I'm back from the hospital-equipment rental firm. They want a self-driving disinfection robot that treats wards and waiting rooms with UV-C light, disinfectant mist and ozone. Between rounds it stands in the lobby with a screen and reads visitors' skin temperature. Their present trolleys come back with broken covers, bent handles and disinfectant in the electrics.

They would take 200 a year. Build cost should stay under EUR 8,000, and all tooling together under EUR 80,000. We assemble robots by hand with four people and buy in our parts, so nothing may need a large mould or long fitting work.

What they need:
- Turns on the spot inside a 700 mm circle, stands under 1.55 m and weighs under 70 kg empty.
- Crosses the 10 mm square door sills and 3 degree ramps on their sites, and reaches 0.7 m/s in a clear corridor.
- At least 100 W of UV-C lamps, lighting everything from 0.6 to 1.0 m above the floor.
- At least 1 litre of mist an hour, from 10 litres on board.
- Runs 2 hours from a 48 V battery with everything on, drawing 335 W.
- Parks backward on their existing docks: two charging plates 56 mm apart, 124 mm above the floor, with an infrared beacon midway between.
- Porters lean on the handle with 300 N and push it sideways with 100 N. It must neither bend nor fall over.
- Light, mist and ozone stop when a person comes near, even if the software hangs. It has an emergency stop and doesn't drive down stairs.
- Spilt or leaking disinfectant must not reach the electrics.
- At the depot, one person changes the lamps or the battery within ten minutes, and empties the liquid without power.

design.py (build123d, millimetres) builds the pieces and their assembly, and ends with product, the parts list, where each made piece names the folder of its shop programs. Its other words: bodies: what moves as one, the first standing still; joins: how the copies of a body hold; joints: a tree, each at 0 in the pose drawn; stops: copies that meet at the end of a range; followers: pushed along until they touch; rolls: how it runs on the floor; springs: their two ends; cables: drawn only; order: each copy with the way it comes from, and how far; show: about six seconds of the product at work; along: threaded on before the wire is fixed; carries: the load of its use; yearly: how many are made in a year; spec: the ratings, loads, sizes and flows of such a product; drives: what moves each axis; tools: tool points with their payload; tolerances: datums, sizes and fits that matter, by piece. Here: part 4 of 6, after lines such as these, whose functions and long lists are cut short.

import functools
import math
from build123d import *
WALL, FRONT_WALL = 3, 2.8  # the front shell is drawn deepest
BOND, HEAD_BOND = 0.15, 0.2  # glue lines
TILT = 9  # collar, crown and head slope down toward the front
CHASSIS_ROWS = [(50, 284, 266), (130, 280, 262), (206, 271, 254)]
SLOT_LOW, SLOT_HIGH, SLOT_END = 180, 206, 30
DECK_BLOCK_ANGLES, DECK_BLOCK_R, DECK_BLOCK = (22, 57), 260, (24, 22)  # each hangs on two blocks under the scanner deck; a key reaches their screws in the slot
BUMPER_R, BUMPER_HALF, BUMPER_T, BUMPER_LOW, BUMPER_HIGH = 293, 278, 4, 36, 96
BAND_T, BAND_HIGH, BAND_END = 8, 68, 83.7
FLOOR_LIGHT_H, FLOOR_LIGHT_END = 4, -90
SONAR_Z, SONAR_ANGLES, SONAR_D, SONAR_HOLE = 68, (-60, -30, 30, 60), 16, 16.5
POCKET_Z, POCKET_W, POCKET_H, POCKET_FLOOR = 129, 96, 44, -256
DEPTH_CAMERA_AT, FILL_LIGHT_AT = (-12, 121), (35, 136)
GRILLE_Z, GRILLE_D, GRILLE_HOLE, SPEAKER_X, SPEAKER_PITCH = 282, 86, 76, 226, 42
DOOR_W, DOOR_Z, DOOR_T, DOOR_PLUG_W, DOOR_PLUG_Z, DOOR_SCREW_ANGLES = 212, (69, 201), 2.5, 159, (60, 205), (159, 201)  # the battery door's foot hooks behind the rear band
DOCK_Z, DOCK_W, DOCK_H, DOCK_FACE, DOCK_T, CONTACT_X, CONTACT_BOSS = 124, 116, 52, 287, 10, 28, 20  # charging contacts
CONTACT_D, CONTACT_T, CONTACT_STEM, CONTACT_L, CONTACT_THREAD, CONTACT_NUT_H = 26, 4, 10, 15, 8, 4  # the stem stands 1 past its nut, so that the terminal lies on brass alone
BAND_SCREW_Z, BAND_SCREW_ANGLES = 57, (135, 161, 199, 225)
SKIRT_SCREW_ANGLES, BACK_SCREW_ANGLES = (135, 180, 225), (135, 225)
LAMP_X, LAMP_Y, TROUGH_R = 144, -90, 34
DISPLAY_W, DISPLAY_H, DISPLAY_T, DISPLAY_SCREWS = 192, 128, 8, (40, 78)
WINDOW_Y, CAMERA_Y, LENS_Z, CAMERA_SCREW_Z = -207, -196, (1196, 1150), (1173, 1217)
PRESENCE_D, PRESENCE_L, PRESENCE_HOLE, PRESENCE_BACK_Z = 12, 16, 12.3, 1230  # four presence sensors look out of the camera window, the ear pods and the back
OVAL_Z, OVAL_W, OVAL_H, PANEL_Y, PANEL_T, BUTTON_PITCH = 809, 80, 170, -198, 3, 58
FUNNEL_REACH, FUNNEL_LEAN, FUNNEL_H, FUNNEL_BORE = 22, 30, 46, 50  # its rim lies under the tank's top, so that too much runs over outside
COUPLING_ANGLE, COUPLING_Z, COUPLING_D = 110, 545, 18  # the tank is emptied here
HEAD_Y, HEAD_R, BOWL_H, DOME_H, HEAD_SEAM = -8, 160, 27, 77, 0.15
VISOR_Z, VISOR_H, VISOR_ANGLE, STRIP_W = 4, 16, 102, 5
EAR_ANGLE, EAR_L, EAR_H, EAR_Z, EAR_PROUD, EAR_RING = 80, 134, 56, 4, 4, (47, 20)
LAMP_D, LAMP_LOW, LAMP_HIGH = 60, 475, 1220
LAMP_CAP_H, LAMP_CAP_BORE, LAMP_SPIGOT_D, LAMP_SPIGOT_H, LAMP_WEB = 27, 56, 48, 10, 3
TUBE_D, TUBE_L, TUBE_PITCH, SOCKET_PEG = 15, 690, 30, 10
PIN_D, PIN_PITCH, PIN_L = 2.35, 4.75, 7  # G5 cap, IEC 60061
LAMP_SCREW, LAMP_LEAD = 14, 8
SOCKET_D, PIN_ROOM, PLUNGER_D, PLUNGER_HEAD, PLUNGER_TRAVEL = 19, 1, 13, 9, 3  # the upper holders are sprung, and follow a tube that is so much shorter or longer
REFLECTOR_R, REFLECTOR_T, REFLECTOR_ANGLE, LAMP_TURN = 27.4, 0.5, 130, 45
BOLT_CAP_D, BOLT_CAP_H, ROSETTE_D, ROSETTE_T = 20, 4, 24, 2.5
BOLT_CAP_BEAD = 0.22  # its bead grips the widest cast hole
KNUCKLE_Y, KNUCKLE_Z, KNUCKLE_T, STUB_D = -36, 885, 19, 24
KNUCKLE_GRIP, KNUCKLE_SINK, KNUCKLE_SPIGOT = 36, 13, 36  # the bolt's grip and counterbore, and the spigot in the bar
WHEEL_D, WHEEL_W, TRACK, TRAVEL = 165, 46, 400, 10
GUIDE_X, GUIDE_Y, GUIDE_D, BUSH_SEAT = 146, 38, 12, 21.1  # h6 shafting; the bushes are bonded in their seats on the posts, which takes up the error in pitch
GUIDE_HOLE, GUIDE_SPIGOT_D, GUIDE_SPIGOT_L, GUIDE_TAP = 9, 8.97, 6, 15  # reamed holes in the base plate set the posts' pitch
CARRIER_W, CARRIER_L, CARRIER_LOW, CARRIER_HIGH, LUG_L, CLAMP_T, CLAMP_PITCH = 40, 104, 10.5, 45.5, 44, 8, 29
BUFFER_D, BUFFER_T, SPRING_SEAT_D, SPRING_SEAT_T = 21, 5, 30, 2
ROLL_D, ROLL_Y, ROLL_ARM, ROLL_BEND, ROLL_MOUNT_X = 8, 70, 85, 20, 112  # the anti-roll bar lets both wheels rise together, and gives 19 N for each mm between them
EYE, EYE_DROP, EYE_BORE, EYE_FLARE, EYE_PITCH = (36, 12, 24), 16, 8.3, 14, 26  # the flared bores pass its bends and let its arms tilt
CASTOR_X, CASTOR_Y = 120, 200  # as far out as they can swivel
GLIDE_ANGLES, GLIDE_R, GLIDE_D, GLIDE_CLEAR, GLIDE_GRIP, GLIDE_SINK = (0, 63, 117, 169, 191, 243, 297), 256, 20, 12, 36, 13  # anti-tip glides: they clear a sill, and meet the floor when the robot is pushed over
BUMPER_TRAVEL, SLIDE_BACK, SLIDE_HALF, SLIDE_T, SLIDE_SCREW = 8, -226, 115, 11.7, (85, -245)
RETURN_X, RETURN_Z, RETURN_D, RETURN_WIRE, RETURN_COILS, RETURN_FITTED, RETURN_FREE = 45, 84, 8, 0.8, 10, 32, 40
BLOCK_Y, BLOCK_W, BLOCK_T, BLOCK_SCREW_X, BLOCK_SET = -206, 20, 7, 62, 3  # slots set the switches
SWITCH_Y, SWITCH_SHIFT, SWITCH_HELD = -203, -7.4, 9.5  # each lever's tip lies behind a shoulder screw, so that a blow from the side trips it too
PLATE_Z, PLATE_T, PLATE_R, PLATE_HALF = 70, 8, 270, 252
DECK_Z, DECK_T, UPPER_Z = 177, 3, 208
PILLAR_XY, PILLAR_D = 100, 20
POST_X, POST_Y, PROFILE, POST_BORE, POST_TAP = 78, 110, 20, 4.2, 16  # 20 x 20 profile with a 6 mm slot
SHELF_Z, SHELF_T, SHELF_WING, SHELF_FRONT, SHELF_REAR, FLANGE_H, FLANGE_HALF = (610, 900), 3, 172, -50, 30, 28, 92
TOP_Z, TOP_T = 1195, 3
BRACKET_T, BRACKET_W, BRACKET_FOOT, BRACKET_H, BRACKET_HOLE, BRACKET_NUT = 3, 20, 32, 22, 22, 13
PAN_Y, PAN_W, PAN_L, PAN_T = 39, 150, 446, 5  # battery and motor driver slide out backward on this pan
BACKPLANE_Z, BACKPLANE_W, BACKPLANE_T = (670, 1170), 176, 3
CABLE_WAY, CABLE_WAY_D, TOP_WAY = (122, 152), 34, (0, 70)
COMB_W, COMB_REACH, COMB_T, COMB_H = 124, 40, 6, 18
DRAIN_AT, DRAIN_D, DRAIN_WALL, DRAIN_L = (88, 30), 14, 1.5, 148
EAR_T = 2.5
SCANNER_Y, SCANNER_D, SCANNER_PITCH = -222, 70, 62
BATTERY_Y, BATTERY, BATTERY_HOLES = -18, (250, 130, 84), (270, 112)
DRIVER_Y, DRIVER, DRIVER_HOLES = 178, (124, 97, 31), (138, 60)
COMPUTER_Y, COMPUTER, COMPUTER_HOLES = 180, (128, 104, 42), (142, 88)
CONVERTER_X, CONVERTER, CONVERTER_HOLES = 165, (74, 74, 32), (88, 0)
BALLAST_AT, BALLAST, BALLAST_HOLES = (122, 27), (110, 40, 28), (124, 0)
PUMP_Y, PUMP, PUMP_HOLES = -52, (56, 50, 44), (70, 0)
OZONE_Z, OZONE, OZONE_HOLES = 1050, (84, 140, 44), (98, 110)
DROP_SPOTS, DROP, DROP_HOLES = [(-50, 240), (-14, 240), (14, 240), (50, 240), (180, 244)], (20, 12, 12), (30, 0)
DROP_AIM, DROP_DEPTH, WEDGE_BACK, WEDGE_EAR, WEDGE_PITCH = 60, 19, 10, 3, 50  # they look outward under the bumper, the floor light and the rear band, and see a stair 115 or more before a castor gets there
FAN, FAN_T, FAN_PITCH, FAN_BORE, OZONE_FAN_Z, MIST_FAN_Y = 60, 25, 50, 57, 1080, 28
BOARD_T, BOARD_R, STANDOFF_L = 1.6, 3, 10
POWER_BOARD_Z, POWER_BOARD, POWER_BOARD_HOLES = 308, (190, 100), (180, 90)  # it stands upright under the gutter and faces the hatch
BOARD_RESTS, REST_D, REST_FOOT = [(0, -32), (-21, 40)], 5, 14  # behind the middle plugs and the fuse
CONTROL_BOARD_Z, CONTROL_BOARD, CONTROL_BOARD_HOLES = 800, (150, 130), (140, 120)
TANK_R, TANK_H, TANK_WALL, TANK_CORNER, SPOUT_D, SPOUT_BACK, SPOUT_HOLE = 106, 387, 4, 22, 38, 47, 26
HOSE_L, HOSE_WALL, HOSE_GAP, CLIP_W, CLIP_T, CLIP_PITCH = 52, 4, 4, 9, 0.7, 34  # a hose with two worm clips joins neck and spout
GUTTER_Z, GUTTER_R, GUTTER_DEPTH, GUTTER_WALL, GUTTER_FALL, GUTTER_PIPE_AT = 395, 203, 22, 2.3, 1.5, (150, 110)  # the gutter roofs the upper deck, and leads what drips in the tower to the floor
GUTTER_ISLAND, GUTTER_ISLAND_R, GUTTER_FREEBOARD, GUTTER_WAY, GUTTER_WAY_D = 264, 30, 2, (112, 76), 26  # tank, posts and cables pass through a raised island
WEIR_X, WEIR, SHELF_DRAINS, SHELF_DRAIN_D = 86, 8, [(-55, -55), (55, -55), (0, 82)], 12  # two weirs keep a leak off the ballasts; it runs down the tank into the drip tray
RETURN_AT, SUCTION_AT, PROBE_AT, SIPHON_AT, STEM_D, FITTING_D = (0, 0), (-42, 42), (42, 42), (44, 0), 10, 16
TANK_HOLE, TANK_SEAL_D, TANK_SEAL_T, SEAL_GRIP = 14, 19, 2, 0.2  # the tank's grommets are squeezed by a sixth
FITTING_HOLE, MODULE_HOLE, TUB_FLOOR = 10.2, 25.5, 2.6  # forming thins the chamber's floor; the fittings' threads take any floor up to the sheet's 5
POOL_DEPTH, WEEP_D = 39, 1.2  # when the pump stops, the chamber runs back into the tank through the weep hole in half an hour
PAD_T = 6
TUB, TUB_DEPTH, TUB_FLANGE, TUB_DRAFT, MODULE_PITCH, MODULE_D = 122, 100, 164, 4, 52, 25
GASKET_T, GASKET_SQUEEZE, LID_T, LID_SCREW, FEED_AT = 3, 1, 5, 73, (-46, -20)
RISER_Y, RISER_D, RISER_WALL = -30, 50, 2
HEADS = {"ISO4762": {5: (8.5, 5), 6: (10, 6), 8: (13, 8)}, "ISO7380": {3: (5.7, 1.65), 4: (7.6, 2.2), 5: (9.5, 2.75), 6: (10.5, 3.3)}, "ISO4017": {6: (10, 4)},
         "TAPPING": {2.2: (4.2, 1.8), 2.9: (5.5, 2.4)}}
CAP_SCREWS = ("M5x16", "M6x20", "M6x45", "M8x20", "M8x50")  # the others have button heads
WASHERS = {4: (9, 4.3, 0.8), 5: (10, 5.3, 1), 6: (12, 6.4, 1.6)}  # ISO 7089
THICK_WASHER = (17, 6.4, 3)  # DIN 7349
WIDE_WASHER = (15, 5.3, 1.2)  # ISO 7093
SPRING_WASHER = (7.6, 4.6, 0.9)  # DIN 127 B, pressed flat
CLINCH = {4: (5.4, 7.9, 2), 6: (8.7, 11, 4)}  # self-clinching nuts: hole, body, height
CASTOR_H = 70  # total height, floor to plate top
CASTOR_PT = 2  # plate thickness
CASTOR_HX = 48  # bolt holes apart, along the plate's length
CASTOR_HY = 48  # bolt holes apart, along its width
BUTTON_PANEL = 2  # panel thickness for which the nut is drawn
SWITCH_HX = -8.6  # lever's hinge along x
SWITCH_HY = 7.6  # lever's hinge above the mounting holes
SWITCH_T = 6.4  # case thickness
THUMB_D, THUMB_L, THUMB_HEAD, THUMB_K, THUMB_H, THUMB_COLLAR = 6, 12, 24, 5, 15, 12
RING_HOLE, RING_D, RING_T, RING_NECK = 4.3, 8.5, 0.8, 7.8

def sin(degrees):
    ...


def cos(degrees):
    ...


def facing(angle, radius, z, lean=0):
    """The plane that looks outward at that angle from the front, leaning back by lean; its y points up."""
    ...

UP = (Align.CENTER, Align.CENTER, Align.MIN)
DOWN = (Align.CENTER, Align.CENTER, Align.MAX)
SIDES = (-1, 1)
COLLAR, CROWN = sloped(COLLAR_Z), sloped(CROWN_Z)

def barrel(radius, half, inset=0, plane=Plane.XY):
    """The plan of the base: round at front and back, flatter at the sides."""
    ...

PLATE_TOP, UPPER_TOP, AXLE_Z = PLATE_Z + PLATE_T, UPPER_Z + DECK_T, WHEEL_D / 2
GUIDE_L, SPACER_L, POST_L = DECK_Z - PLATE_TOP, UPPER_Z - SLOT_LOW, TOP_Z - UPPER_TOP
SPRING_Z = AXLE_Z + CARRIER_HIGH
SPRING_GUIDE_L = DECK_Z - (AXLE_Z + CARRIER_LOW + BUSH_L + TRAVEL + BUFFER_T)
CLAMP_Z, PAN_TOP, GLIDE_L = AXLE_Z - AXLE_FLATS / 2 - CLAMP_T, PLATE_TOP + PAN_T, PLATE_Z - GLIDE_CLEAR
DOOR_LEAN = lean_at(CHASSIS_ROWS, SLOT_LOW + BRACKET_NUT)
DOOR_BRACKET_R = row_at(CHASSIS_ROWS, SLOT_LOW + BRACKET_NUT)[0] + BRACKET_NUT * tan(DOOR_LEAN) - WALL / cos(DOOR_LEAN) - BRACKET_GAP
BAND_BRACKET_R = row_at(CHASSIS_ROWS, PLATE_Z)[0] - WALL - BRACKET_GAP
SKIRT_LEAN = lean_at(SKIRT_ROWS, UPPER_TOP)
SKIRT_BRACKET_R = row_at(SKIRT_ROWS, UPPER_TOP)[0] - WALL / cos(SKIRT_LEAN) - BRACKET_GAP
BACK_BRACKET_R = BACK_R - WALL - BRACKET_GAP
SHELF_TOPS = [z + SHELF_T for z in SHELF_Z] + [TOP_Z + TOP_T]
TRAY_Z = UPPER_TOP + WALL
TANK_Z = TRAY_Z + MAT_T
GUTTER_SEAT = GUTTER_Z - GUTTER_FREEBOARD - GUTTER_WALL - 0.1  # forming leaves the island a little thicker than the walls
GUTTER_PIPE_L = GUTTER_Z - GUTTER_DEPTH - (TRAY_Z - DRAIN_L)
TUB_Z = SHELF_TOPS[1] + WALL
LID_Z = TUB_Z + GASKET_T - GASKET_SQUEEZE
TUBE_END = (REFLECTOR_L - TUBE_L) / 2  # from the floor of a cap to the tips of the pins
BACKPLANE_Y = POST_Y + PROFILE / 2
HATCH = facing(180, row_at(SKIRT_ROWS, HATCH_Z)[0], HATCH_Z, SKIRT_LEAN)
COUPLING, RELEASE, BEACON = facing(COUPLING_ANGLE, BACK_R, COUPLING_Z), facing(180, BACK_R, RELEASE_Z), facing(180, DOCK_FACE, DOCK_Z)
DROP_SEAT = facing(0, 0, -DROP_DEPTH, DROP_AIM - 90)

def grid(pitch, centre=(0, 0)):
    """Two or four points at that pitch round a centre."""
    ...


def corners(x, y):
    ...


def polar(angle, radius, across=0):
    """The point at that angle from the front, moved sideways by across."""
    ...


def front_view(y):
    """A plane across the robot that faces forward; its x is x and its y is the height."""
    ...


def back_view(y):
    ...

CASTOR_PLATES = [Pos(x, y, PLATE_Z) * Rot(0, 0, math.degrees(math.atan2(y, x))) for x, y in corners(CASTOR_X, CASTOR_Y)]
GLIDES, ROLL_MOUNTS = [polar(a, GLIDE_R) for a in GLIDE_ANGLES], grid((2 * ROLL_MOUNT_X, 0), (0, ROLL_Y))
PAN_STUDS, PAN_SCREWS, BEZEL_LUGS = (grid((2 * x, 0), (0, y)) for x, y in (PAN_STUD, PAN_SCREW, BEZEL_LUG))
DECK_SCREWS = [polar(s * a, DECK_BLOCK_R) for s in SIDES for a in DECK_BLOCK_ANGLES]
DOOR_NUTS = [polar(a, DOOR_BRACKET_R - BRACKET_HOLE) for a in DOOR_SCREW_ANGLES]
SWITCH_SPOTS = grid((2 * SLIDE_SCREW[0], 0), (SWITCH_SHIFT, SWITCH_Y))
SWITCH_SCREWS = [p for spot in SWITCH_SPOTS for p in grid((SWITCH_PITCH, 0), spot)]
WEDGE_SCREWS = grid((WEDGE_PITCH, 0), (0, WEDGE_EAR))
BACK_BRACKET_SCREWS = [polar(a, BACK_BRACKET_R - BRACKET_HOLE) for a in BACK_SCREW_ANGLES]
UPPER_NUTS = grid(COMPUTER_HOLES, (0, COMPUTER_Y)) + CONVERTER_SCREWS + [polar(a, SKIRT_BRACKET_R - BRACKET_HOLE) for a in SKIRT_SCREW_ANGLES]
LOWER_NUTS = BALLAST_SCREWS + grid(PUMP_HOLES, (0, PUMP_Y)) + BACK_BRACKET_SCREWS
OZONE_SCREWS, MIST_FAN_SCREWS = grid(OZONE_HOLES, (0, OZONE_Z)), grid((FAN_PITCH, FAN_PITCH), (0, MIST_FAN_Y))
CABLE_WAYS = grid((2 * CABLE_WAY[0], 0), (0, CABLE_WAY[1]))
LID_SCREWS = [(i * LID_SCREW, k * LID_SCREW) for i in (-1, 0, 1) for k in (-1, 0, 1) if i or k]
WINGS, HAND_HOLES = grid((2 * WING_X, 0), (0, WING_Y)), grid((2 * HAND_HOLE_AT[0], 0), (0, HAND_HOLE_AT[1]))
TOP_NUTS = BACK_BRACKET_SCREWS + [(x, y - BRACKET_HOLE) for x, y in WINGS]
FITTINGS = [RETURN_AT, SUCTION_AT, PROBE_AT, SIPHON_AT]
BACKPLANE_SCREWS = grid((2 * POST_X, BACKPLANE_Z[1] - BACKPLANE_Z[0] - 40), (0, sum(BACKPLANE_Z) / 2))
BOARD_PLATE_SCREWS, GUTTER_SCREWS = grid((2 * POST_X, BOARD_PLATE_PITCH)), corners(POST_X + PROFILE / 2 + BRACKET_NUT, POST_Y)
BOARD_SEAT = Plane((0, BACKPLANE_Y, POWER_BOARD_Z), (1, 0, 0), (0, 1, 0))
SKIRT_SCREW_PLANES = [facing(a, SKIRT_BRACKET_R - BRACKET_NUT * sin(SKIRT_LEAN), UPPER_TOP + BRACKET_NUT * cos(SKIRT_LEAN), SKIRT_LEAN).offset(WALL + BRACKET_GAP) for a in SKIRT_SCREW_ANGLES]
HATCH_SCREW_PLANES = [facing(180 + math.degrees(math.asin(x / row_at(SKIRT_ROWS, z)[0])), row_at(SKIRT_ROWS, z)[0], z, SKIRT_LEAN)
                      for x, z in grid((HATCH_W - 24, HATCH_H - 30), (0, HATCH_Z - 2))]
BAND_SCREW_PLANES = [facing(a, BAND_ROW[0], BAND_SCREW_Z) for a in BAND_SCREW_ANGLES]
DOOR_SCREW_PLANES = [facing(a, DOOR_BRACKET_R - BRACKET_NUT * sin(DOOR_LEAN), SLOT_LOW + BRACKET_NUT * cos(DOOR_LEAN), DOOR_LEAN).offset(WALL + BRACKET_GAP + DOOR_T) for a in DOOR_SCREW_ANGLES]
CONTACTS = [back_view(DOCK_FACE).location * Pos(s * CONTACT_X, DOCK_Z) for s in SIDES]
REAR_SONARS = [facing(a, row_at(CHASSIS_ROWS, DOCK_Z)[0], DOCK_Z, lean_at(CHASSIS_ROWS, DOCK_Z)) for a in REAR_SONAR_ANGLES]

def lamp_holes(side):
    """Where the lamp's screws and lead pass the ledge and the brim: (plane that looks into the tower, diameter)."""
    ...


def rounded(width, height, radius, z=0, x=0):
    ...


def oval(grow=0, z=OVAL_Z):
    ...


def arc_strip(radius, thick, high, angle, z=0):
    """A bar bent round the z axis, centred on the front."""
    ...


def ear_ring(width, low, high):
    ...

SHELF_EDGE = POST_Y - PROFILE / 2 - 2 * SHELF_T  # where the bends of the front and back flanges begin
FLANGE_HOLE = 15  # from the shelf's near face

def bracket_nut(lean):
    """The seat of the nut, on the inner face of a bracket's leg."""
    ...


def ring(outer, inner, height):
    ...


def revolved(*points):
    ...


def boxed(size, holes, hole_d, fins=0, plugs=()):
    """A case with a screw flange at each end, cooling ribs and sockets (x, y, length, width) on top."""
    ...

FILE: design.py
def make_ozone_unit():
    width, length, height = OZONE
    cell = OZONE_FAN_Z - OZONE_Z
    with BuildPart() as unit:
        add(boxed((width, length, EAR_T), OZONE_HOLES, 4.5))
        with Locations((0, cell, 0)):
            Box(72, 72, height, align=UP)
            with GridLocations(8, 0, 8, 1):  # air passes between the corona plates
                Box(5.5, 40, 3 * height, mode=Mode.SUBTRACT)
            with Locations((0, 0, 4), (0, 0, height - 4)):
                with GridLocations(FAN_PITCH, FAN_PITCH, 2, 2):
                    Cylinder(4 / 2, 8, mode=Mode.SUBTRACT)
        with Locations((0, -40, 0)):
            Box(60, 44, 30, align=UP)  # potted high-voltage supply
        with Locations((18, -12, 18)):
            Cylinder(2.5, 16, rotation=(90, 0, 0))
    return unit.part


def make_fan():
    with BuildPart() as fan:
        extrude(rounded(FAN, FAN, 4), FAN_T)
        Cylinder(FAN_BORE / 2, 3 * FAN_T, mode=Mode.SUBTRACT)
        with GridLocations(FAN_PITCH, FAN_PITCH, 2, 2):
            Cylinder(4.3 / 2, 3 * FAN_T, mode=Mode.SUBTRACT)
        Cylinder(31 / 2, FAN_T - 1, align=UP)
        with PolarLocations(22, 3):
            Box(16, 3, 3, align=UP)
        with Locations((0, 0, 14)):
            with PolarLocations(20.5, 7):
                Box(12, 14, 1.2, rotation=(50, 0, 0))
    return fan.part


def make_scanner():
    with BuildPart() as scanner:
        extrude(rounded(76, 76, 8), -20)
        Cylinder(SCANNER_D / 2, SLOT_HIGH - DECK_Z - 2, align=UP)
        fillet(scanner.edges().filter_by(GeomType.CIRCLE).sort_by(Axis.Z)[-1], 3)
        with GridLocations(SCANNER_PITCH, SCANNER_PITCH, 2, 2):
            Cylinder(3 / 2, 6, align=DOWN, mode=Mode.SUBTRACT)
    return scanner.part


def make_sonar():
    with BuildPart() as sonar:
        Cylinder(10.5, 2, align=UP)
        chamfer(sonar.edges().filter_by(GeomType.CIRCLE).sort_by(Axis.Z)[-1], 1)
        Cylinder(SONAR_D / 2, 14, align=DOWN)
        with Locations((0, 0, 2)):
            Cylinder(6, 2, mode=Mode.SUBTRACT)
    return sonar.part


def make_presence_sensor():
    r = PRESENCE_D / 2
    return revolved((0, -PRESENCE_L), (r, -PRESENCE_L), (r, 0), (r + 1.5, 0), (r + 1.5, 1), (r + 0.5, 1.8), (r - 1.5, 1.8), (r - 2.5, 0.8), (0, 1.2))


def make_depth_camera():
    with BuildPart() as camera:
        with BuildSketch():
            SlotOverall(64, 18)
        extrude(amount=12)
        with Locations(*[(x, 0, 12) for x in (-23, 0, 23)]):
            Cylinder(4, 1.6, mode=Mode.SUBTRACT)
        with GridLocations(44, 0, 2, 1):
            Cylinder(3 / 2, 5, align=UP, mode=Mode.SUBTRACT)
    return camera.part


def make_fill_light():
    return revolved((0, -8), (5, -8), (5, 0), (8, 0), (8, 10), (6, 10), (5, 8), (0, 9))


def make_chest_camera():
    """A thermal and a colour camera on one carrier; y is the height above the floor."""
    with BuildPart() as camera:
        extrude(rounded(34, 90, 6, 1179), -3)
        with Locations(*[(0, z, 0) for z in LENS_Z]):
            Box(28, 28, 22, align=DOWN)
            Cylinder(9, CAMERA_Y - WINDOW_Y - 0.5, align=UP)
        with Locations((0, LENS_Z[0], 0)):
            Cylinder(6.6, CAMERA_Y - WINDOW_Y + 2, align=UP)
        with Locations(*[(0, z) for z in CAMERA_SCREW_Z]):
            Cylinder(3.4 / 2, 10, mode=Mode.SUBTRACT)
    return camera.part


def make_display():
    with BuildPart() as display:
        Box(DISPLAY_W, DISPLAY_H, DISPLAY_T, align=UP)
        with GridLocations(2 * DISPLAY_SCREWS[0], 0, 2, 1):
            Box(14, 2 * DISPLAY_SCREWS[1] + 10, 2, align=DOWN)
        Box(60, 50, 10, align=DOWN)  # its driver
        with Locations(*corners(*DISPLAY_SCREWS)):
            Cylinder(3.4 / 2, 6, mode=Mode.SUBTRACT)
    return display.part


def make_speaker():
    with BuildPart() as speaker:
        extrude(rounded(52, 52, 6), -2.5)
        add(revolved((0, -2.5), (23.5, -2.5), (11, -10), (13, -10), (13, -16), (0, -16)))
        add(revolved((0, 0), (22, 0), (7, -7), (0, -5)), mode=Mode.SUBTRACT)
        with GridLocations(SPEAKER_PITCH, SPEAKER_PITCH, 2, 2):
            Cylinder(3.4 / 2, 6, mode=Mode.SUBTRACT)
    return speaker.part


def make_visor_light():
    return arc_strip(HEAD_R + 1.5, 2, STRIP_W, VISOR_ANGLE - 3.5, VISOR_Z)


def make_ear_light():
    return ear_ring(STRIP_W, EAR_PROUD - 1.9, EAR_PROUD + 0.4)


def make_panel_light():
    with BuildPart() as light:
        extrude(oval(-9.2, 0).cut(oval(-13.2, 0)), 2, dir=(0, 0, 1))
    return light.part


def make_floor_light():
    with BuildPart() as light:
        extrude(barrel(BUMPER_R, BUMPER_HALF, 0.5, Plane.XY.offset(BUMPER_LOW - 0.1)), FLOOR_LIGHT_H, dir=(0, 0, -1))
        extrude(barrel(BUMPER_R, BUMPER_HALF, BUMPER_T + 0.5), BUMPER_HIGH, dir=(0, 0, 1), mode=Mode.SUBTRACT)
        split(bisect_by=front_view(FLOOR_LIGHT_END))
    return light.part


def make_uv_tube():
    with BuildPart() as tube:
        with Locations((0, 0, PIN_L)):
            Cylinder(TUBE_D / 2, TUBE_L - 2 * PIN_L, align=UP)
        chamfer(tube.edges().filter_by(GeomType.CIRCLE), 1)
        with GridLocations(PIN_PITCH, 0, 2, 1):
            Cylinder(PIN_D / 2, TUBE_L, align=UP)
    return tube.part


SOCKET_FACE = TUBE_END + PIN_L - 0.02  # the tube's cap bears here
SOCKET_FOOT = [(0, -LAMP_WEB), (SOCKET_PEG / 2 - 0.1, -LAMP_WEB), (SOCKET_PEG / 2 - 0.1, 0), (SOCKET_D / 2, 0)]
PLUNGER_NECK = SOCKET_FACE - PLUNGER_HEAD


def slotted(*profile):
    """The tube's pins slide in through the slot, and a quarter turn locks them."""
    with BuildPart() as socket:
        add(revolved(*profile))
        with BuildSketch(Plane.XY.offset(TUBE_END - PIN_ROOM)):
            Circle((PIN_PITCH + PIN_D) / 2 + 0.02)
            Rectangle(PIN_D + 0.3, 12, align=(Align.CENTER, Align.MAX))
        extrude(amount=PIN_L + PIN_ROOM, mode=Mode.SUBTRACT)
    return socket.part


def make_lamp_socket():
    return slotted(*SOCKET_FOOT, (SOCKET_D / 2, SOCKET_FACE), (0, SOCKET_FACE))


def make_sprung_socket():
    rim, bore = PLUNGER_NECK - PLUNGER_TRAVEL, PLUNGER_D / 2 + 0.05
    return revolved(*SOCKET_FOOT, (SOCKET_D / 2, rim), (bore, rim), (bore, 1), (0, 1))


def make_socket_plunger():
    r, end = SOCKET_D / 2, 1 + PLUNGER_TRAVEL
    return slotted((0, end), (PLUNGER_D / 2, end), (PLUNGER_D / 2, PLUNGER_NECK), (r, PLUNGER_NECK), (r, SOCKET_FACE - 2), (r - 3, SOCKET_FACE), (0, SOCKET_FACE))


HOSE_BARB = [(FITTING_D / 2, 8), (3.4, 8), (3.4, 15), (4, 15), (3.1, 22), (2.5, 22)]  # for hose of 6 mm bore
STEM = [(4, -12), (STEM_D / 2 + 0.4, -9), (STEM_D / 2, -8.5), (STEM_D / 2, 0), (FITTING_D / 2, 0)]  # its bead snaps out under the grommet


def seal_groove(bore, rim):
    """The groove in a flange that squeezes an O-ring of that bore and a 2 mm cord by a quarter."""
    return [(bore / 2 - 0.2, 0), (bore / 2 - 0.2, 1.5), (bore / 2 + 2.5, 1.5), (bore / 2 + 2.5, 0), (bore / 2 + rim, 0)]


def bulkhead(below):
    """A hose fitting with an M10 x 1 shank; its tail reaches so far past the flange."""
    return revolved((2.5, -below), (4, -below), (4, -11), (STEM_D / 2, -11), (STEM_D / 2, 0), *seal_groove(12, 4), (10, 4), *HOSE_BARB)


def make_feed_fitting():
    return bulkhead(14)


def make_overflow_pipe():
    """The flange and the stand pipe lie in the chamber, the shank and the barb under it."""
    with BuildPart() as pipe:
        add(revolved(*[(r, -3 - z) for r, z in HOSE_BARB[:0:-1]], (STEM_D / 2, -11), (STEM_D / 2, 0), *seal_groove(12, 4), (10, 3), (4, 3), (4, POOL_DEPTH), (2.5, POOL_DEPTH)))
        with Locations((0, 0, 3 + WEEP_D)):
            Cylinder(WEEP_D / 2, 5, rotation=(0, 90, 0), align=UP, mode=Mode.SUBTRACT)
    return pipe.part


def make_return_fitting():
    return revolved((2.5, -12), *STEM, *HOSE_BARB)


def make_suction_lance():
    tip = TANK_WALL + 4 - TANK_H
    return revolved((2.5, tip), (4, tip), *STEM, *HOSE_BARB)


def make_level_probe():
    return revolved((0, 20 - TANK_H), (4, 20 - TANK_H), *STEM, (FITTING_D / 2, 18), (0, 18))


def make_tank_grommet():
    bore, neck, rim, under = STEM_D / 2 - SEAL_GRIP, TANK_HOLE / 2 + SEAL_GRIP, TANK_SEAL_D / 2, -TANK_WALL - 0.2
    return revolved((bore, under - 2), (neck - 0.6, under - 2), (neck + 0.8, under), (neck, under), (neck, 0), (rim, 0), (rim, TANK_SEAL_T), (bore, TANK_SEAL_T))


def make_mist_module():
    r = MODULE_D / 2
    return revolved((0, -28), (r - 1.5, -28), (r - 1.5, -12), (r, -12), (r, 0), *seal_groove(29, 4.5), (19, 5), (10, 5), (10, 3), (0, 3))


def make_nut(d, flats, high):
    with BuildPart() as nut:
        with BuildSketch():
            RegularPolygon(flats / 2, 6, major_radius=False)
            Circle(d / 2, mode=Mode.SUBTRACT)
        extrude(amount=high)
    return nut.part


def make_filler_plug():
    r = FUNNEL_BORE / 2
    return revolved((0, 0), (r - 3, 0), (r - 3, -10), (r - 1, -10), (r + 0.4, -7), (r + 0.4, 0), (r + 8, 0), (r + 8, 2), (r + 6, 3), (0, 3))


def make_filler_hose():
    return ring(SPOUT_D + 2 * HOSE_WALL, SPOUT_D - 2 * SEAL_GRIP, HOSE_L)


def make_hose_clip():
    """Its band is drawn into the hose, and its worm lies under it."""
    r = SPOUT_D / 2 + HOSE_WALL - 2 * SEAL_GRIP
    with BuildPart() as clip:
        Cylinder(r + CLIP_T, CLIP_W)
        with Locations((0, -r - 4.5)):
            Box(16, 9, CLIP_W + 3)
            Cylinder(3.5, 15, rotation=(0, 90, 0), align=UP)
        Cylinder(r, 2 * CLIP_W, mode=Mode.SUBTRACT)
    return clip.part


def make_shelf_weir():
    with BuildPart() as weir:
        Box(WEIR, 2 * (SHELF_EDGE + SHELF_T), WEIR, align=UP)
        fillet(weir.edges().filter_by(Axis.X).group_by(Axis.Z)[0], SHELF_T)
    return weir.part


def make_drain_coupling():
    """It goes through the shell from inside, and is shut until a hose is plugged in."""
    r, back = COUPLING_D / 2, -WALL - 0.4
    with BuildPart() as coupling:
        add(revolved((0, -20), (7, -20), (7, back - 3), (12, back - 3), (12, back), (r, back), (r, 8), (r - 1, 8), (r - 1, 14), (5, 14), (5, 2), (0, 2)))
        with Locations(Plane((0, -2, -14), z_dir=(0, 1, 0))):
            add(revolved((0, 2), (3.4, 2), *HOSE_BARB[2:], (2.5, 10), (0, 10)))
    return coupling.part


def make_dock_receiver():
    return revolved((0, -14), (5, -14), (5, 0), (7.5, 0), (7.5, 1), (5, 2.5), (0, 2.5))


def make_bolt_cap():
    with BuildPart() as cap:
        with BuildSketch(Plane.XZ):
            Ellipse(BOLT_CAP_D / 2, BOLT_CAP_H)
            Rectangle(BOLT_CAP_D, BOLT_CAP_D, align=Align.MIN, mode=Mode.INTERSECT)
            Polygon((5.3, 0), (5.3, -6), (KNUCKLE_SINK / 2 - 0.4, -6), (KNUCKLE_SINK / 2 + BOLT_CAP_BEAD, -4.5), (KNUCKLE_SINK / 2 - 0.2, -3.5), (KNUCKLE_SINK / 2 - 0.2, 0), align=None)
        revolve(axis=Axis.Z)
    return cap.part


def make_grommet():
    r = CABLE_WAY_D / 2
    return revolved((r - 2.5, -2), (r + 2, -2), (r + 2, 0), (r, 0), (r, DECK_T), (r + 2, DECK_T), (r + 2, DECK_T + 2), (r - 2.5, DECK_T + 2))


def make_o_ring(bore, cord):
    with BuildPart() as seal:
        Torus((bore + cord) / 2, cord / 2)
    return seal.part


def make_insert(d, length):
    return revolved((d / 2, 0), (d / 2 + 0.5, 0), (d / 2 + 0.5, -length), (d / 2, -length))


def make_clinch_nut(d):
    hole, body, high = CLINCH[d]
    return revolved((d / 2, -0.9), (hole / 2, -0.9), (hole / 2, 0), (body / 2, 0), (body / 2, high), (d / 2, high))


def make_board_standoff():
    return ring(4.2, 3, STANDOFF_L)


def make_washer(d):
    return ring(*WASHERS[d])


def make_thick_washer():
    return ring(*THICK_WASHER)


def make_wide_washer():
    return ring(*WIDE_WASHER)


def make_spring_washer():
    outer, _, thick = SPRING_WASHER
    with BuildPart() as washer:
        add(ring(*SPRING_WASHER))
        with Locations((outer / 2, 0, thick / 2)):
            Box(outer / 2, 0.3, 4 * thick, rotation=(30, 0, 0), mode=Mode.SUBTRACT)
    return washer.part


def make_board_rest():
    with BuildPart() as rest:
        Cylinder(REST_FOOT / 2, 1.5, align=UP)
        Cylinder(REST_D / 2, STANDOFF_L - DECK_T, align=UP)
    return rest.part


def screw_standard(size):
    return "ISO4762" if size in CAP_SCREWS else "ISO7380" if size.startswith("M") else "TAPPING"

def make_screw(size):
    standard, (d, length) = screw_standard(size), map(float, size.lstrip("M").split("x"))
    across, high = HEADS[standard][d]
    with BuildPart() as screw:
        Cylinder(across / 2, high, align=UP)
        if standard == "ISO4762":
            chamfer(screw.edges().filter_by(GeomType.CIRCLE).sort_by(Axis.Z)[-1], d / 10)
        else:
            fillet(screw.edges().filter_by(GeomType.CIRCLE).sort_by(Axis.Z)[-1], 0.8 * high)
        Cylinder(d / 2, length, align=DOWN)
        chamfer(screw.edges().filter_by(GeomType.CIRCLE).sort_by(Axis.Z)[0], d / 10)
        with BuildSketch(Plane.XY.offset(high)):
            RegularPolygon(0.34 * d, 6)
        extrude(amount=-0.6 * high, mode=Mode.SUBTRACT)
    return screw.part


def make_hex_screw(d, length):
    flats, high = HEADS["ISO4017"][d]
    with BuildPart() as screw:
        with BuildSketch():
            RegularPolygon(flats / 2, 6, major_radius=False)
        extrude(amount=high)
        Cylinder(d / 2, length, align=DOWN)
        chamfer(screw.edges().filter_by(GeomType.CIRCLE).sort_by(Axis.Z)[0], d / 10)
    return screw.part


# Where every copy stands, in the order of assembly

PLACES, SCREWS, JOINS = {}, {}, []
ABOVE, BELOW, AHEAD, BEHIND = (0, 0, 1), (0, 0, -1), (0, -1, 0), (0, 1, 0)
FLIP = Rot(180, 0, 0)
BRACKET_LEANS = {"Shell bracket": 0, "Skirt bracket": SKIRT_LEAN, "Door bracket": DOOR_LEAN}


def place(name, *spots):
    """Sets copies of a piece and returns their names."""
    known = PLACES.setdefault(name, [])
    known += [spot.location if isinstance(spot, Plane) else spot for spot in spots]
    return [f"{name}-{i + 1}" for i in range(len(known) - len(spots), len(known))]


def copies(name, piece):
    return [spot * piece for spot in PLACES[name]]


def xyz(vector):
    return [round(v, 4) for v in Vector(vector)]


def way_of(spot, way=ABOVE):
    return xyz(Plane(spot).from_local_coords(way) - spot.position if isinstance(spot, Location) else way_of(spot.location, way))


def at(points, z=0, frame=Pos(), turn=Rot()):
    return [frame * Pos(x, y, z) * turn for x, y in points]


def put(names, way=ABOVE, travel=60):
    return [{"put": names, "from": xyz(way), "travel": travel}]


def fit(name, *spots, way=None, travel=40, join=None, to=None):
    """Sets copies and gives the steps that put them in, each along its own z axis unless a way is named."""
    names, steps = place(name, *spots), {}
    for copy, spot in zip(names, spots):
        steps.setdefault(tuple(way or way_of(spot)), []).append(copy)
        if join:
            JOINS.append([copy, to, join])
    return [step for way, names in steps.items() for step in put(names, way, travel)]


def screw(size):
    # The lock is a dry polyamide patch (DIN 267-28), ordered with the screw; no liquid is used, as it would craze ABS and ASA
    return f"Screw {size}, thread lock" if size.startswith("M") else f"Screw {size}"


def screws(size, *spots):
    SCREWS[screw(size)] = size
    return fit(screw(size), *spots, travel=float(size.split("x")[1]) + 8)


def washed(size, *spots):
    """Screws on plain washers."""
    d = int(size[1])
    return fit(f"Washer M{d}", *spots) + screws(size, *[spot * Pos(0, 0, WASHERS[d][2]) for spot in spots])


def clinch(sheet, *spots, d=4):
    return fit(f"Clinch nut M{d}", *spots, travel=8, join="press", to=sheet)


def group(name, steps, way=ABOVE, travel=60, **more):
    return [{"group": name, "steps": steps}, {"put": [f"@{name}"], **(more or {"from": xyz(way), "travel": travel})}]


def unit(name, spot, holes, size="M4x8", travel=60):
    """A bought box, screwed down through its flanges."""
    return fit(name, spot, travel=travel) + screws(size, *at(grid(holes), EAR_T, spot))


def bracket_on(name, plane):
    spot = plane.location
    copy, = place(name, spot)
    return group(copy.lower(), put([copy]) + clinch(copy, spot * bracket_nut(BRACKET_LEANS[name])), plane.z_dir, 40) + screws("M4x8", spot * Pos(-BRACKET_HOLE, 0, BRACKET_T))


def brackets(name, angles, radius, z, up=ABOVE):
    return [step for angle in angles for step in bracket_on(name, Plane((*polar(angle, radius), z), polar(angle, 1), up))]


def board(name, sheet, spot, holes):
    """A board on stand-offs that are pressed into a sheet, whose far face is the spot."""
    return (fit("Board stand-off", *at(grid(holes), 0, spot), join="press", to=sheet)
            + fit(name, spot * Pos(0, 0, STANDOFF_L)) + screws("M3x6", *at(grid(holes), STANDOFF_L + BOARD_T, spot)))


def hammer_nuts(faces, d=5):
    """Nuts that slide down the posts' grooves and stay where their springs hold them; each face is a point on a post with its outward way."""
    return fit(f"Hammer nut M{d}", *[Plane(point, ABOVE, out).offset(-1.8) for point, out in faces], way=ABOVE, travel=TOP_Z + 10 - faces[0][0][2])


GUIDES, PILLARS, POSTS = corners(GUIDE_X, GUIDE_Y), corners(PILLAR_XY, PILLAR_XY), corners(POST_X, POST_Y)
CASTORS = at(corners(CASTOR_X, CASTOR_Y), PLATE_Z, turn=Rot(0, 0, -90))
WHEELS = [Pos(s * TRACK / 2, 0, AXLE_Z) * Rot(0, s * 90, 0) for s in SIDES]
ROLL_BAR = Pos(0, ROLL_Y, PLATE_Z - EYE_DROP) * Rot(math.degrees(math.atan((PLATE_Z - CLAMP_Z) / ROLL_Y)), 0, 0)
TERMINALS = [contact * Pos(0, 0, -CONTACT_L) * FLIP * Rot(0, 0, -90) for contact in CONTACTS]
SWITCHES = at(SWITCH_SPOTS, PLATE_TOP + BLOCK_T)
HELD_LEVER = Pos(SWITCH_HX, SWITCH_HY) * Rot(0, 0, -SWITCH_HELD) * Pos(-SWITCH_HX, -SWITCH_HY)
PANEL = front_view(PANEL_Y).location * Pos(0, OVAL_Z)
BUTTONS = at(grid((0, 2 * BUTTON_PITCH)), 0, PANEL) + [RELEASE.location]
STATOR_PARTS = ["Motor shaft", "Motor stator", "Motor winding", "Motor encoder"]
ROTOR_PARTS = ["Motor magnets", "Motor rim", "Motor cover", "Tyre"]


def wheel_unit(side, wheel):
    """The compound round the bushes cures with the carrier on its posts, so that they take the posts' pitch."""
    x = side * GUIDE_X
    posts, bearings = grid((0, 2 * GUIDE_Y), (x, 0)), [wheel * Pos(0, 0, z) for z in (-20, 9)]
    carrier = place("Wheel carrier", Pos(x, 0, AXLE_Z))
    motor = [copy for name in STATOR_PARTS + ROTOR_PARTS for copy in place(name, wheel)] + place("Bearing inner ring", *bearings) + place("Bearing outer ring", *bearings)
    steps = group(f"carrier {side}", put(carrier) + fit("Guide bush", *at(posts, AXLE_Z + CARRIER_LOW), join="glue", to=carrier[0]), travel=120)
    return steps + put(motor, BELOW, 180) + fit("Axle clamp", Pos(x, 0, CLAMP_Z), way=BELOW) + screws("M6x20", *at(grid((0, CLAMP_PITCH), (x, 0)), CLAMP_Z, turn=FLIP))


def anti_roll_bar():
    """The eyes are threaded on the bar; the inner two are screwed to the base plate, the outer two to the axle clamps."""
    eyes = at(ROLL_MOUNTS, PLATE_Z, turn=Rot(0, 0, 90)) + at(grid((2 * GUIDE_X, 0)), CLAMP_Z)
    steps = fit("Anti-roll bar", ROLL_BAR) + [{"put": [eye], "along": "Anti-roll bar-1"} for eye in place("Bar eye", *eyes)]
    return group("anti-roll bar", steps, BELOW) + screws("M4x30", *[spot for eye in eyes for spot in at(grid((EYE_PITCH, 0)), -EYE[2], eye, FLIP)])


def running_gear():
    steps = fit("Base plate", Pos(0, 0, PLATE_Z))
    for seat, castor in zip(CASTOR_PLATES, CASTORS):
        steps += put(place("Castor plate", seat) + place("Castor fork", castor) + place("Castor wheel", castor), BELOW)
        for spot in at(grid((CASTOR_HX, CASTOR_HY)), -CASTOR_PT, seat, FLIP):  # they come in beside the wheel
            aside = spot.position - seat.position
            steps += [{"put": screws("M6x8", spot)[0]["put"], "path": [[0, 0, -9], xyz((aside.X, aside.Y, 0)), [0, 0, -CASTOR_H]]}]
    steps += fit("Guide post", *at(GUIDES, PLATE_TOP - GUIDE_SPIGOT_L)) + fit("Thick washer M6", *at(GUIDES, PLATE_Z, turn=FLIP)) + screws("M6x16", *at(GUIDES, PLATE_Z - THICK_WASHER[2], turn=FLIP))
    steps += fit("Chassis pillar", *at(PILLARS, PLATE_TOP)) + screws("M8x20", *at(PILLARS, PLATE_Z, turn=FLIP))
    steps += brackets("Shell bracket", BAND_SCREW_ANGLES, BAND_BRACKET_R, PLATE_Z, BELOW)
    for angle, radius in DROP_SPOTS:
        wedge = Pos(*polar(angle, radius), PLATE_Z) * Rot(0, 0, angle)
        steps += group(f"drop sensor {angle}", fit("Sensor wedge", wedge) + unit("Drop sensor", wedge * DROP_SEAT.location, DROP_HOLES, "2.9x9.5"), BELOW)
        steps += screws("M3x8", *at(WEDGE_SCREWS, -WEDGE_EAR, wedge, FLIP))
    steps += fit("Anti-tip glide", *at(GLIDES, GLIDE_CLEAR), way=BELOW) + washed("M6x45", *at(GLIDES, PLATE_Z - GLIDE_GRIP, turn=FLIP)) + fit("Pan stud", *at(PAN_STUDS, PLATE_TOP))
    steps += fit("Buffer", *at(GUIDES, PLATE_TOP), travel=GUIDE_L + 5)
    for side, wheel in zip(SIDES, WHEELS):
        steps += wheel_unit(side, wheel)
    steps += anti_roll_bar() + fit("Buffer", *at(GUIDES, DECK_Z - SPRING_GUIDE_L - BUFFER_T), travel=50)
    JOINS.extend([f"Buffer-{i + 1}", f"Guide post-{i % 4 + 1}", "press"] for i in range(8))
    return steps + fit("Suspension spring", *at(GUIDES, SPRING_Z), travel=60) + fit("Spring guide", *at(GUIDES, DECK_Z - SPRING_GUIDE_L))


def battery_pan():
    battery, driver = Pos(0, BATTERY_Y, PAN_TOP) * Rot(0, 0, 90), Pos(0, DRIVER_Y, PAN_TOP)
    steps = (fit("Battery pan", Pos(0, 0, PLATE_TOP)) + fit("Battery", battery) + washed("M5x8", *at(grid(BATTERY_HOLES), EAR_T, battery))
             + fit("Motor driver", driver) + washed("M4x8", *at(grid(DRIVER_HOLES), EAR_T, driver)))
    return group("battery pan", steps, BEHIND, PAN_L + 40) + fit("Thumb screw", *at(PAN_SCREWS, PAN_TOP), travel=THUMB_L + 8)


def battery_door():
    """Each terminal is clamped on the end of its contact's stem, by a screw without thread lock."""
    steps = (fit("Battery door", Pos()) + fit("Dock receiver", BEACON, join="glue", to="Battery door-1") + fit("Charging contact", *CONTACTS)
             + fit("Contact nut", *[contact * Pos(0, 0, -DOCK_T) * FLIP for contact in CONTACTS]))
    for spot in TERMINALS:
        steps += put(place("Ring terminal", spot) + place("Terminal sleeve", spot), AHEAD, 40)
    z = RING_T
    for name, thick in (("Washer M4", WASHERS[4][2]), ("Spring washer M4", SPRING_WASHER[2]), ("Terminal screw M4x8", 0)):
        steps += fit(name, *[spot * Pos(0, 0, z) for spot in TERMINALS])
        z += thick
    swing = {"turn": {"at": [0, CHASSIS_ROWS[0][1], BAND_HIGH], "axis": [-1, 0, 0], "angle": 15}, "path": [xyz(Vector(0, sin(10), cos(10)) * 60)]}
    return group("battery door", steps, **swing) + screws("M4x12", *DOOR_SCREW_PLANES)


def front_bumper():
    slots = grid((2 * BLOCK_SCREW_X, 0), (0, BLOCK_Y))
    steps = group("bumper", fit("Bumper slide", Pos()) + fit("Insert M5", facing(0, BUMPER_R - BUMPER_T - 0.05, SONAR_Z), join="press", to="Bumper slide-1")
                  + fit("Bumper", Pos(), way=AHEAD, travel=250, join="glue", to="Bumper slide-1")
                  + fit("Wide washer M5", facing(0, BUMPER_R, SONAR_Z)) + screws("M5x12", facing(0, BUMPER_R + WIDE_WASHER[2], SONAR_Z))
                  + fit("Sonar", *[facing(a, BUMPER_R, SONAR_Z) for a in SONAR_ANGLES], join="glue", to="Bumper-1")
                  + fit("Floor light", Pos(), way=BELOW, join="glue", to="Bumper-1"), AHEAD, 260)
    steps += fit("Shoulder screw", *at(grid((2 * SLIDE_SCREW[0], 0), (0, SLIDE_SCREW[1])), PLATE_TOP))
    steps += fit("Bumper spring", *at(grid((2 * RETURN_X, 0), (0, SLIDE_BACK - 14)), RETURN_Z, turn=Rot(-90, 0, 0)), way=BEHIND)
    steps += fit("Switch block", Pos()) + fit("Washer M4", *at(slots, PLATE_TOP + BLOCK_T)) + screws("M4x12", *at(slots, PLATE_TOP + BLOCK_T + WASHERS[4][2]))
    for switch in SWITCHES:
        steps += put(place("Switch case", switch) + place("Switch lever", switch * HELD_LEVER) + place("Switch terminals", switch))
    return steps + screws("2.2x13", *at(SWITCH_SCREWS, PLATE_TOP + BLOCK_T + SWITCH_T))


def chassis_covers():
    scanner, pocket = Pos(0, SCANNER_Y, DECK_Z), front_view(POCKET_FLOOR).location
    camera = pocket * Pos(DEPTH_CAMERA_AT)
    steps = group("scanner deck", fit("Scanner deck", Pos(0, 0, DECK_Z)) + fit("Scanner", scanner, way=BELOW) + screws("M3x8", *at(grid((SCANNER_PITCH, SCANNER_PITCH)), DECK_T, scanner))
                  + clinch("Scanner deck-1", *at(DOOR_NUTS, DECK_Z, turn=FLIP)) + fit("Grommet", *at(CABLE_WAYS, DECK_Z), join="press", to="Scanner deck-1"))
    steps += screws("M6x16", *at(GUIDES, SLOT_LOW)) + brackets("Door bracket", DOOR_SCREW_ANGLES, DOOR_BRACKET_R, SLOT_LOW)
    for side, name, sonar in zip(SIDES, ("Right chassis shell", "Left chassis shell"), REAR_SONARS[::-1]):
        shell = fit(name, Pos()) + fit("Sonar", sonar, join="glue", to=f"{name}-1")
        for turn in (Rot(0, 0, side * angle) for angle in DECK_BLOCK_ANGLES):
            shell += fit("Deck block", turn, way=way_of(turn, BEHIND), join="glue", to=f"{name}-1")
            shell += fit("Insert M4", turn * Pos(0, -DECK_BLOCK_R, DECK_Z), join="press", to=f"Deck block-{len(PLACES['Deck block'])}")
        steps += group(name.lower(), shell, (side, 0, 0), 250)
    steps += washed("M4x10", *at(DECK_SCREWS, SLOT_LOW))
    steps += [{"put": place("Rear band", Pos()), "path": [[0, 0, CHASSIS_ROWS[0][0] - BAND_HIGH - 1], [0, 380, 0]]}] + screws("M4x16", *BAND_SCREW_PLANES)
    steps += group("low bezel", fit("Low bezel", Pos()) + fit("Insert M4", *at(BEZEL_LUGS, DECK_Z), join="press", to="Low bezel-1") + fit("Depth camera", camera)
                   + screws("M3x6", *at(grid((44, 0)), -WALL, camera, FLIP)) + fit("Fill light", pocket * Pos(FILL_LIGHT_AT), join="glue", to="Low bezel-1"), AHEAD)
    steps += screws("M4x8", *at(BEZEL_LUGS, SLOT_LOW))
    return steps + fit("Slot wall", Pos(0, 0, SLOT_LOW + BOND), join="glue", to="Scanner deck-1") + fit("Deck spacer", *at(PILLARS, SLOT_LOW))


def power_board():
    seat = BOARD_SEAT.location
    faces = [(tuple(spot.position), BEHIND) for spot in at(BOARD_PLATE_SCREWS, 0, seat)]
    steps = (fit("Board plate", seat) + fit("Board rest", *at(BOARD_RESTS, BACKPLANE_T, seat), join="glue", to="Board plate-1")
             + board("Power board", "Board plate-1", seat, POWER_BOARD_HOLES))
    return hammer_nuts(faces[1::2]) + hammer_nuts(faces[::2]) + group("power board", steps, path=[[0, 0, 20], [0, 150, 0]]) + screws("M5x8", *at(BOARD_PLATE_SCREWS, BACKPLANE_T, seat))


def gutter_unit():
    seats = [Plane((x, y, GUTTER_SEAT), ABOVE, (x, 0, 0)) for x, y in corners(POST_X + PROFILE / 2, POST_Y)]
    steps = hammer_nuts([(tuple(seat.from_local_coords((-BRACKET_HOLE, 0))), seat.z_dir) for seat in seats], 4) + [step for seat in seats for step in bracket_on("Shell bracket", seat)]
    steps += fit("Gutter", Pos(0, 0, GUTTER_Z), travel=TOP_Z + 40 - GUTTER_Z) + washed("M4x10", *at(GUTTER_SCREWS, GUTTER_Z - GUTTER_FREEBOARD))
    return steps + fit("Gutter pipe", Pos(*GUTTER_PIPE_AT, TRAY_Z - DRAIN_L), travel=GUTTER_PIPE_L + 30, join="glue", to="Gutter-1")


def upper_deck():
    steps = group("upper deck", fit("Upper deck", Pos(0, 0, UPPER_Z)) + clinch("Upper deck-1", *at(UPPER_NUTS, UPPER_Z, turn=FLIP))
                  + fit("Grommet", *at(CABLE_WAYS, UPPER_Z), join="press", to="Upper deck-1")
                  + fit("Tower post", *at(POSTS, UPPER_TOP)) + screws("M5x16", *at(POSTS, UPPER_Z, turn=FLIP)))
    steps += screws("M8x50", *at(PILLARS, UPPER_TOP)) + brackets("Skirt bracket", SKIRT_SCREW_ANGLES, SKIRT_BRACKET_R, UPPER_TOP)
    steps += unit("Computer", Pos(0, COMPUTER_Y, UPPER_TOP), COMPUTER_HOLES) + power_board()
    for side, name in zip(SIDES, ("Converter 12 V", "Converter 24 V")):
        steps += unit(name, Pos(side * CONVERTER_X, 0, UPPER_TOP) * Rot(0, 0, 90), CONVERTER_HOLES)
    steps += fit("Drip tray", Pos(0, 0, TRAY_Z), travel=POST_L + 10, join="glue", to="Upper deck-1")
    steps += fit("Drain pipe", Pos(*DRAIN_AT, TRAY_Z - DRAIN_L), travel=220, join="glue", to="Drip tray-1") + fit("Tank mat", Pos(0, 0, TRAY_Z), travel=POST_L + 10, join="glue", to="Drip tray-1")
    fittings = []
    for n, (name, spot) in enumerate(zip(("Return fitting", "Suction lance", "Level probe", "Suction lance"), at(FITTINGS, TANK_Z + TANK_H)), 1):
        fittings += fit("Tank grommet", spot, join="press", to="Tank-1") + fit(name, spot * Pos(0, 0, TANK_SEAL_T), travel=TANK_H, join="press", to=f"Tank grommet-{n}")
    return steps + gutter_unit() + group("tank", fit("Tank", Pos(0, 0, TANK_Z)) + fittings, travel=POST_L + 10)


def hang_shelf(name, z, nuts, steps):
    """A shelf is fitted out on the bench, lowered between the posts and screwed to nuts in their grooves."""
    faces = [((x, y, z + SHELF_T + FLANGE_HOLE), (0, -y / abs(y), 0)) for x, y in corners(POST_X, POST_Y - PROFILE / 2)]
    steps = fit(name, Pos(0, 0, z)) + clinch(f"{name}-1", *at(nuts, z, turn=FLIP)) + steps + brackets("Shell bracket", BACK_SCREW_ANGLES, BACK_BRACKET_R, z + SHELF_T)
    return hammer_nuts(faces) + group(name.lower(), steps, travel=TOP_Z + 160 - z) + screws("M5x12", *[Plane(point, z_dir=out).offset(SHELF_T) for point, out in faces])


def through_wall(name, seal, nut, spots, wall):
    """Parts with a flange and an O-ring on one side of a wall, and a nut on the other."""
    return (fit(seal, *[spot * Pos(0, 0, 0.75) for spot in spots], travel=140) + fit(name, *spots, travel=140)
            + fit(nut, *[spot * Pos(0, 0, -wall) * FLIP for spot in spots], travel=140))


def tower_frame():
    low, floor, lid = SHELF_TOPS[0], TUB_Z - TUB_DEPTH, LID_Z + LID_T
    flange, comb_z = POST_Y - PROFILE / 2, low + SHELF_T + 1
    steps = hang_shelf("Lower shelf", SHELF_Z[0], LOWER_NUTS, fit("Tank pad", Pos(0, 0, SHELF_Z[0] - PAD_T), way=BELOW, join="glue", to="Lower shelf-1") + unit("Pump", Pos(0, PUMP_Y, low), PUMP_HOLES)
                       + [step for s in SIDES for step in unit("Ballast", Pos(s * BALLAST_AT[0], BALLAST_AT[1], low) * Rot(0, 0, 90), BALLAST_HOLES)]
                       + fit("Shelf weir", *at(grid((2 * WEIR_X, 0)), low), join="glue", to="Lower shelf-1"))
    steps += fit("Cable comb", Pos(0, flange, comb_z), way=BEHIND, join="glue", to="Lower shelf-1") + fit("Cable comb", Pos(0, -flange, comb_z + COMB_H) * FLIP, way=AHEAD, join="glue", to="Lower shelf-1")
    chamber = group("mist chamber", fit("Mist chamber", Pos(0, 0, TUB_Z)) + through_wall("Mist module", "Module seal", "Module nut", at(grid((MODULE_PITCH, MODULE_PITCH)), floor), TUB_FLOOR)
                    + through_wall("Overflow pipe", "Fitting seal", "Fitting nut", [Pos(*RETURN_AT, floor)], TUB_FLOOR), travel=170)
    cover = group("chamber lid", fit("Chamber lid", Pos(0, 0, LID_Z)) + fit("Mist riser", Pos(0, RISER_Y, LID_Z), join="weld", to="Chamber lid-1")
                  + through_wall("Feed fitting", "Fitting seal", "Fitting nut", [Pos(*FEED_AT, lid)], LID_T)
                  + group("splash baffle", fit("Splash baffle", Pos(0, 0, LID_Z)) + fit("Insert M4", *at(MIST_FAN_SCREWS, LID_Z), join="press", to="Splash baffle-1"), BELOW)
                  + fit("Fan", Pos(0, MIST_FAN_Y, lid)) + screws("M4x35", *at(MIST_FAN_SCREWS, lid + FAN_T)))
    steps += hang_shelf("Upper shelf", SHELF_Z[1], LID_SCREWS + BACK_BRACKET_SCREWS,
                        clinch("Upper shelf-1", *[Plane((s * (SHELF_WING - SHELF_T), KNUCKLE_Y, KNUCKLE_Z), z_dir=(-s, 0, 0)) for s in SIDES], d=6))
    steps += chamber + fit("Lid gasket", Pos(0, 0, TUB_Z - GASKET_SQUEEZE / 2)) + cover + fit("Lid sleeve", *at(LID_SCREWS, SHELF_TOPS[1]))
    steps += fit("Washer M4", *at(LID_SCREWS, lid)) + screws("M4x16", *at(LID_SCREWS, lid + WASHERS[4][2]))
    back, ozone = back_view(BACKPLANE_Y).location, front_view(BACKPLANE_Y).location
    duct, fan = back * Pos(0, OZONE_FAN_Z, BACKPLANE_T), ozone * Pos(0, OZONE_FAN_Z, OZONE[2])  # the fan blows into the cell, and so stays out of the ozone
    steps += hammer_nuts([((x, BACKPLANE_Y, z), BEHIND) for x, z in BACKPLANE_SCREWS[::2]]) + hammer_nuts([((x, BACKPLANE_Y, z), BEHIND) for x, z in BACKPLANE_SCREWS[1::2]])
    steps += group("backplane", fit("Backplane", back) + clinch("Backplane-1", *at(OZONE_SCREWS, BACKPLANE_T, back)) + board("Control board", "Backplane-1", back * Pos(0, CONTROL_BOARD_Z), CONTROL_BOARD_HOLES)
                   + unit("Ozone unit", ozone * Pos(0, OZONE_Z), OZONE_HOLES) + fit("Fan", fan) + screws("M4x30", *at(grid((FAN_PITCH, FAN_PITCH)), FAN_T, fan))
                   + fit("Ozone duct", duct) + screws("M4x12", *at(grid((FAN_PITCH, FAN_PITCH)), 3, duct)) + fit("Duct seal", Pos(), way=BEHIND, join="glue", to="Ozone duct-1"), BEHIND, 120)
    steps += screws("M5x8", *at(BACKPLANE_SCREWS, BACKPLANE_T, back))
    steps += group("top shelf", fit("Top shelf", Pos(0, 0, TOP_Z)) + clinch("Top shelf-1", *at(TOP_NUTS, TOP_Z, turn=FLIP)) + fit("Grommet", Pos(*TOP_WAY, TOP_Z), join="press", to="Top shelf-1"))
    steps += screws("M5x16", *at(POSTS, SHELF_TOPS[2])) + brackets("Shell bracket", BACK_SCREW_ANGLES, BACK_BRACKET_R, SHELF_TOPS[2])
    return steps + [step for x, y in WINGS for step in bracket_on("Shell bracket", Plane((x, y, SHELF_TOPS[2]), BEHIND, ABOVE))]


def skirt_unit():
    steps = fit("Skirt", Pos()) + fit("Collar", COLLAR, way=ABOVE, travel=90, join="glue", to="Skirt-1")
    for side in SIDES:
        turn = Rot(0, 0, 90 - side * 90)
        speaker = turn * Plane((SPEAKER_X, 0, GRILLE_Z), (0, 1, 0), (1, 0, 0)).location
        steps += group(f"speaker {side}", fit("Speaker grille", turn, join="glue", to="Skirt-1") + fit("Speaker", speaker, way=(-side, 0, 0))
                       + screws("2.9x9.5", *at(grid((SPEAKER_PITCH, SPEAKER_PITCH)), -2.5, speaker, FLIP)), (side, 0, 0), 80)
    steps += group("hatch frame", fit("Hatch frame", Pos(), join="glue", to="Skirt-1")
                   + fit("Insert M4", *[plane.offset(-WALL - BOND - 0.1) for plane in HATCH_SCREW_PLANES], join="press", to="Hatch frame-1")
                   + fit("Hatch seal", Pos(), way=xyz(HATCH.z_dir), join="glue", to="Hatch frame-1"), AHEAD, 80)
    steps += fit("Collar seal", COLLAR, travel=70, join="glue", to="Collar-1")
    return group("skirt", steps, travel=TOP_Z - 160) + screws("M4x8", *SKIRT_SCREW_PLANES)


def lamp_axis(side):
    return Pos(side * LAMP_X, LAMP_Y) * Rot(0, 0, side * LAMP_TURN)

def lamp_fitting(side):
    axis, turned, floor = Pos(side * LAMP_X, LAMP_Y), lamp_axis(side), LAMP_SPIGOT_H + LAMP_WEB
    ends = [turned * Pos(0, 0, LAMP_LOW), turned * Pos(0, 0, LAMP_HIGH) * Rot(0, 180, 0)]
    caps, reflector = place("Lamp cap", *ends), place("Reflector", turned * Pos(0, 0, LAMP_LOW + floor) * Rot(0, 0, 180))
    JOINS.extend([reflector[0], cap, "glue"] for cap in caps)
    lower, upper = put(caps[:1]) + fit("Lamp socket", *at(grid((TUBE_PITCH, 0)), floor, ends[0]), join="glue", to=caps[0]), put(caps[1:])
    for spot in at(grid((TUBE_PITCH, 0))[::-1], floor, ends[1]):
        holder = place("Sprung socket", spot) + place("Socket plunger", spot)
        JOINS.append([holder[0], caps[1], "glue"])
        upper += put(holder, BELOW, 40)
    steps = lower + put(reflector) + group(f"upper cap {side}", upper) + fit("Lamp foot", axis, way=BELOW, join="glue", to=caps[0]) + fit("Lamp top", axis)
    return group(f"lamp {side}", steps, (0, -cos(TILT), -sin(TILT)), 160) + screws("2.9x13", *[plane for plane, d in lamp_holes(side) if d < LAMP_LEAD])


def uv_tubes():
    """They go in last, from outside and without tools; the upper holder gives way, and the rotors click in after a quarter turn."""
    steps = []
    for k, side in enumerate(SIDES):
        for n, spot in enumerate(at(grid((TUBE_PITCH, 0)), LAMP_LOW + LAMP_SPIGOT_H + LAMP_WEB + TUBE_END, lamp_axis(side)), 2 * k + 1):
            tube = place("UV tube", spot)
            JOINS.append([tube[0], f"Lamp socket-{n}", "snap"])
            steps += [{"put": tube, "turn": {"at": xyz(spot.position), "axis": list(ABOVE), "angle": 90}, "from": way_of(spot, AHEAD), "travel": 150}]
    return steps


def push_button(spot, wall):
    return put(place("Button body", spot) + place("Button cap", spot), way_of(spot)) + fit("Button nut", spot * Pos(0, 0, BUTTON_PANEL - wall), way=way_of(spot, BELOW))
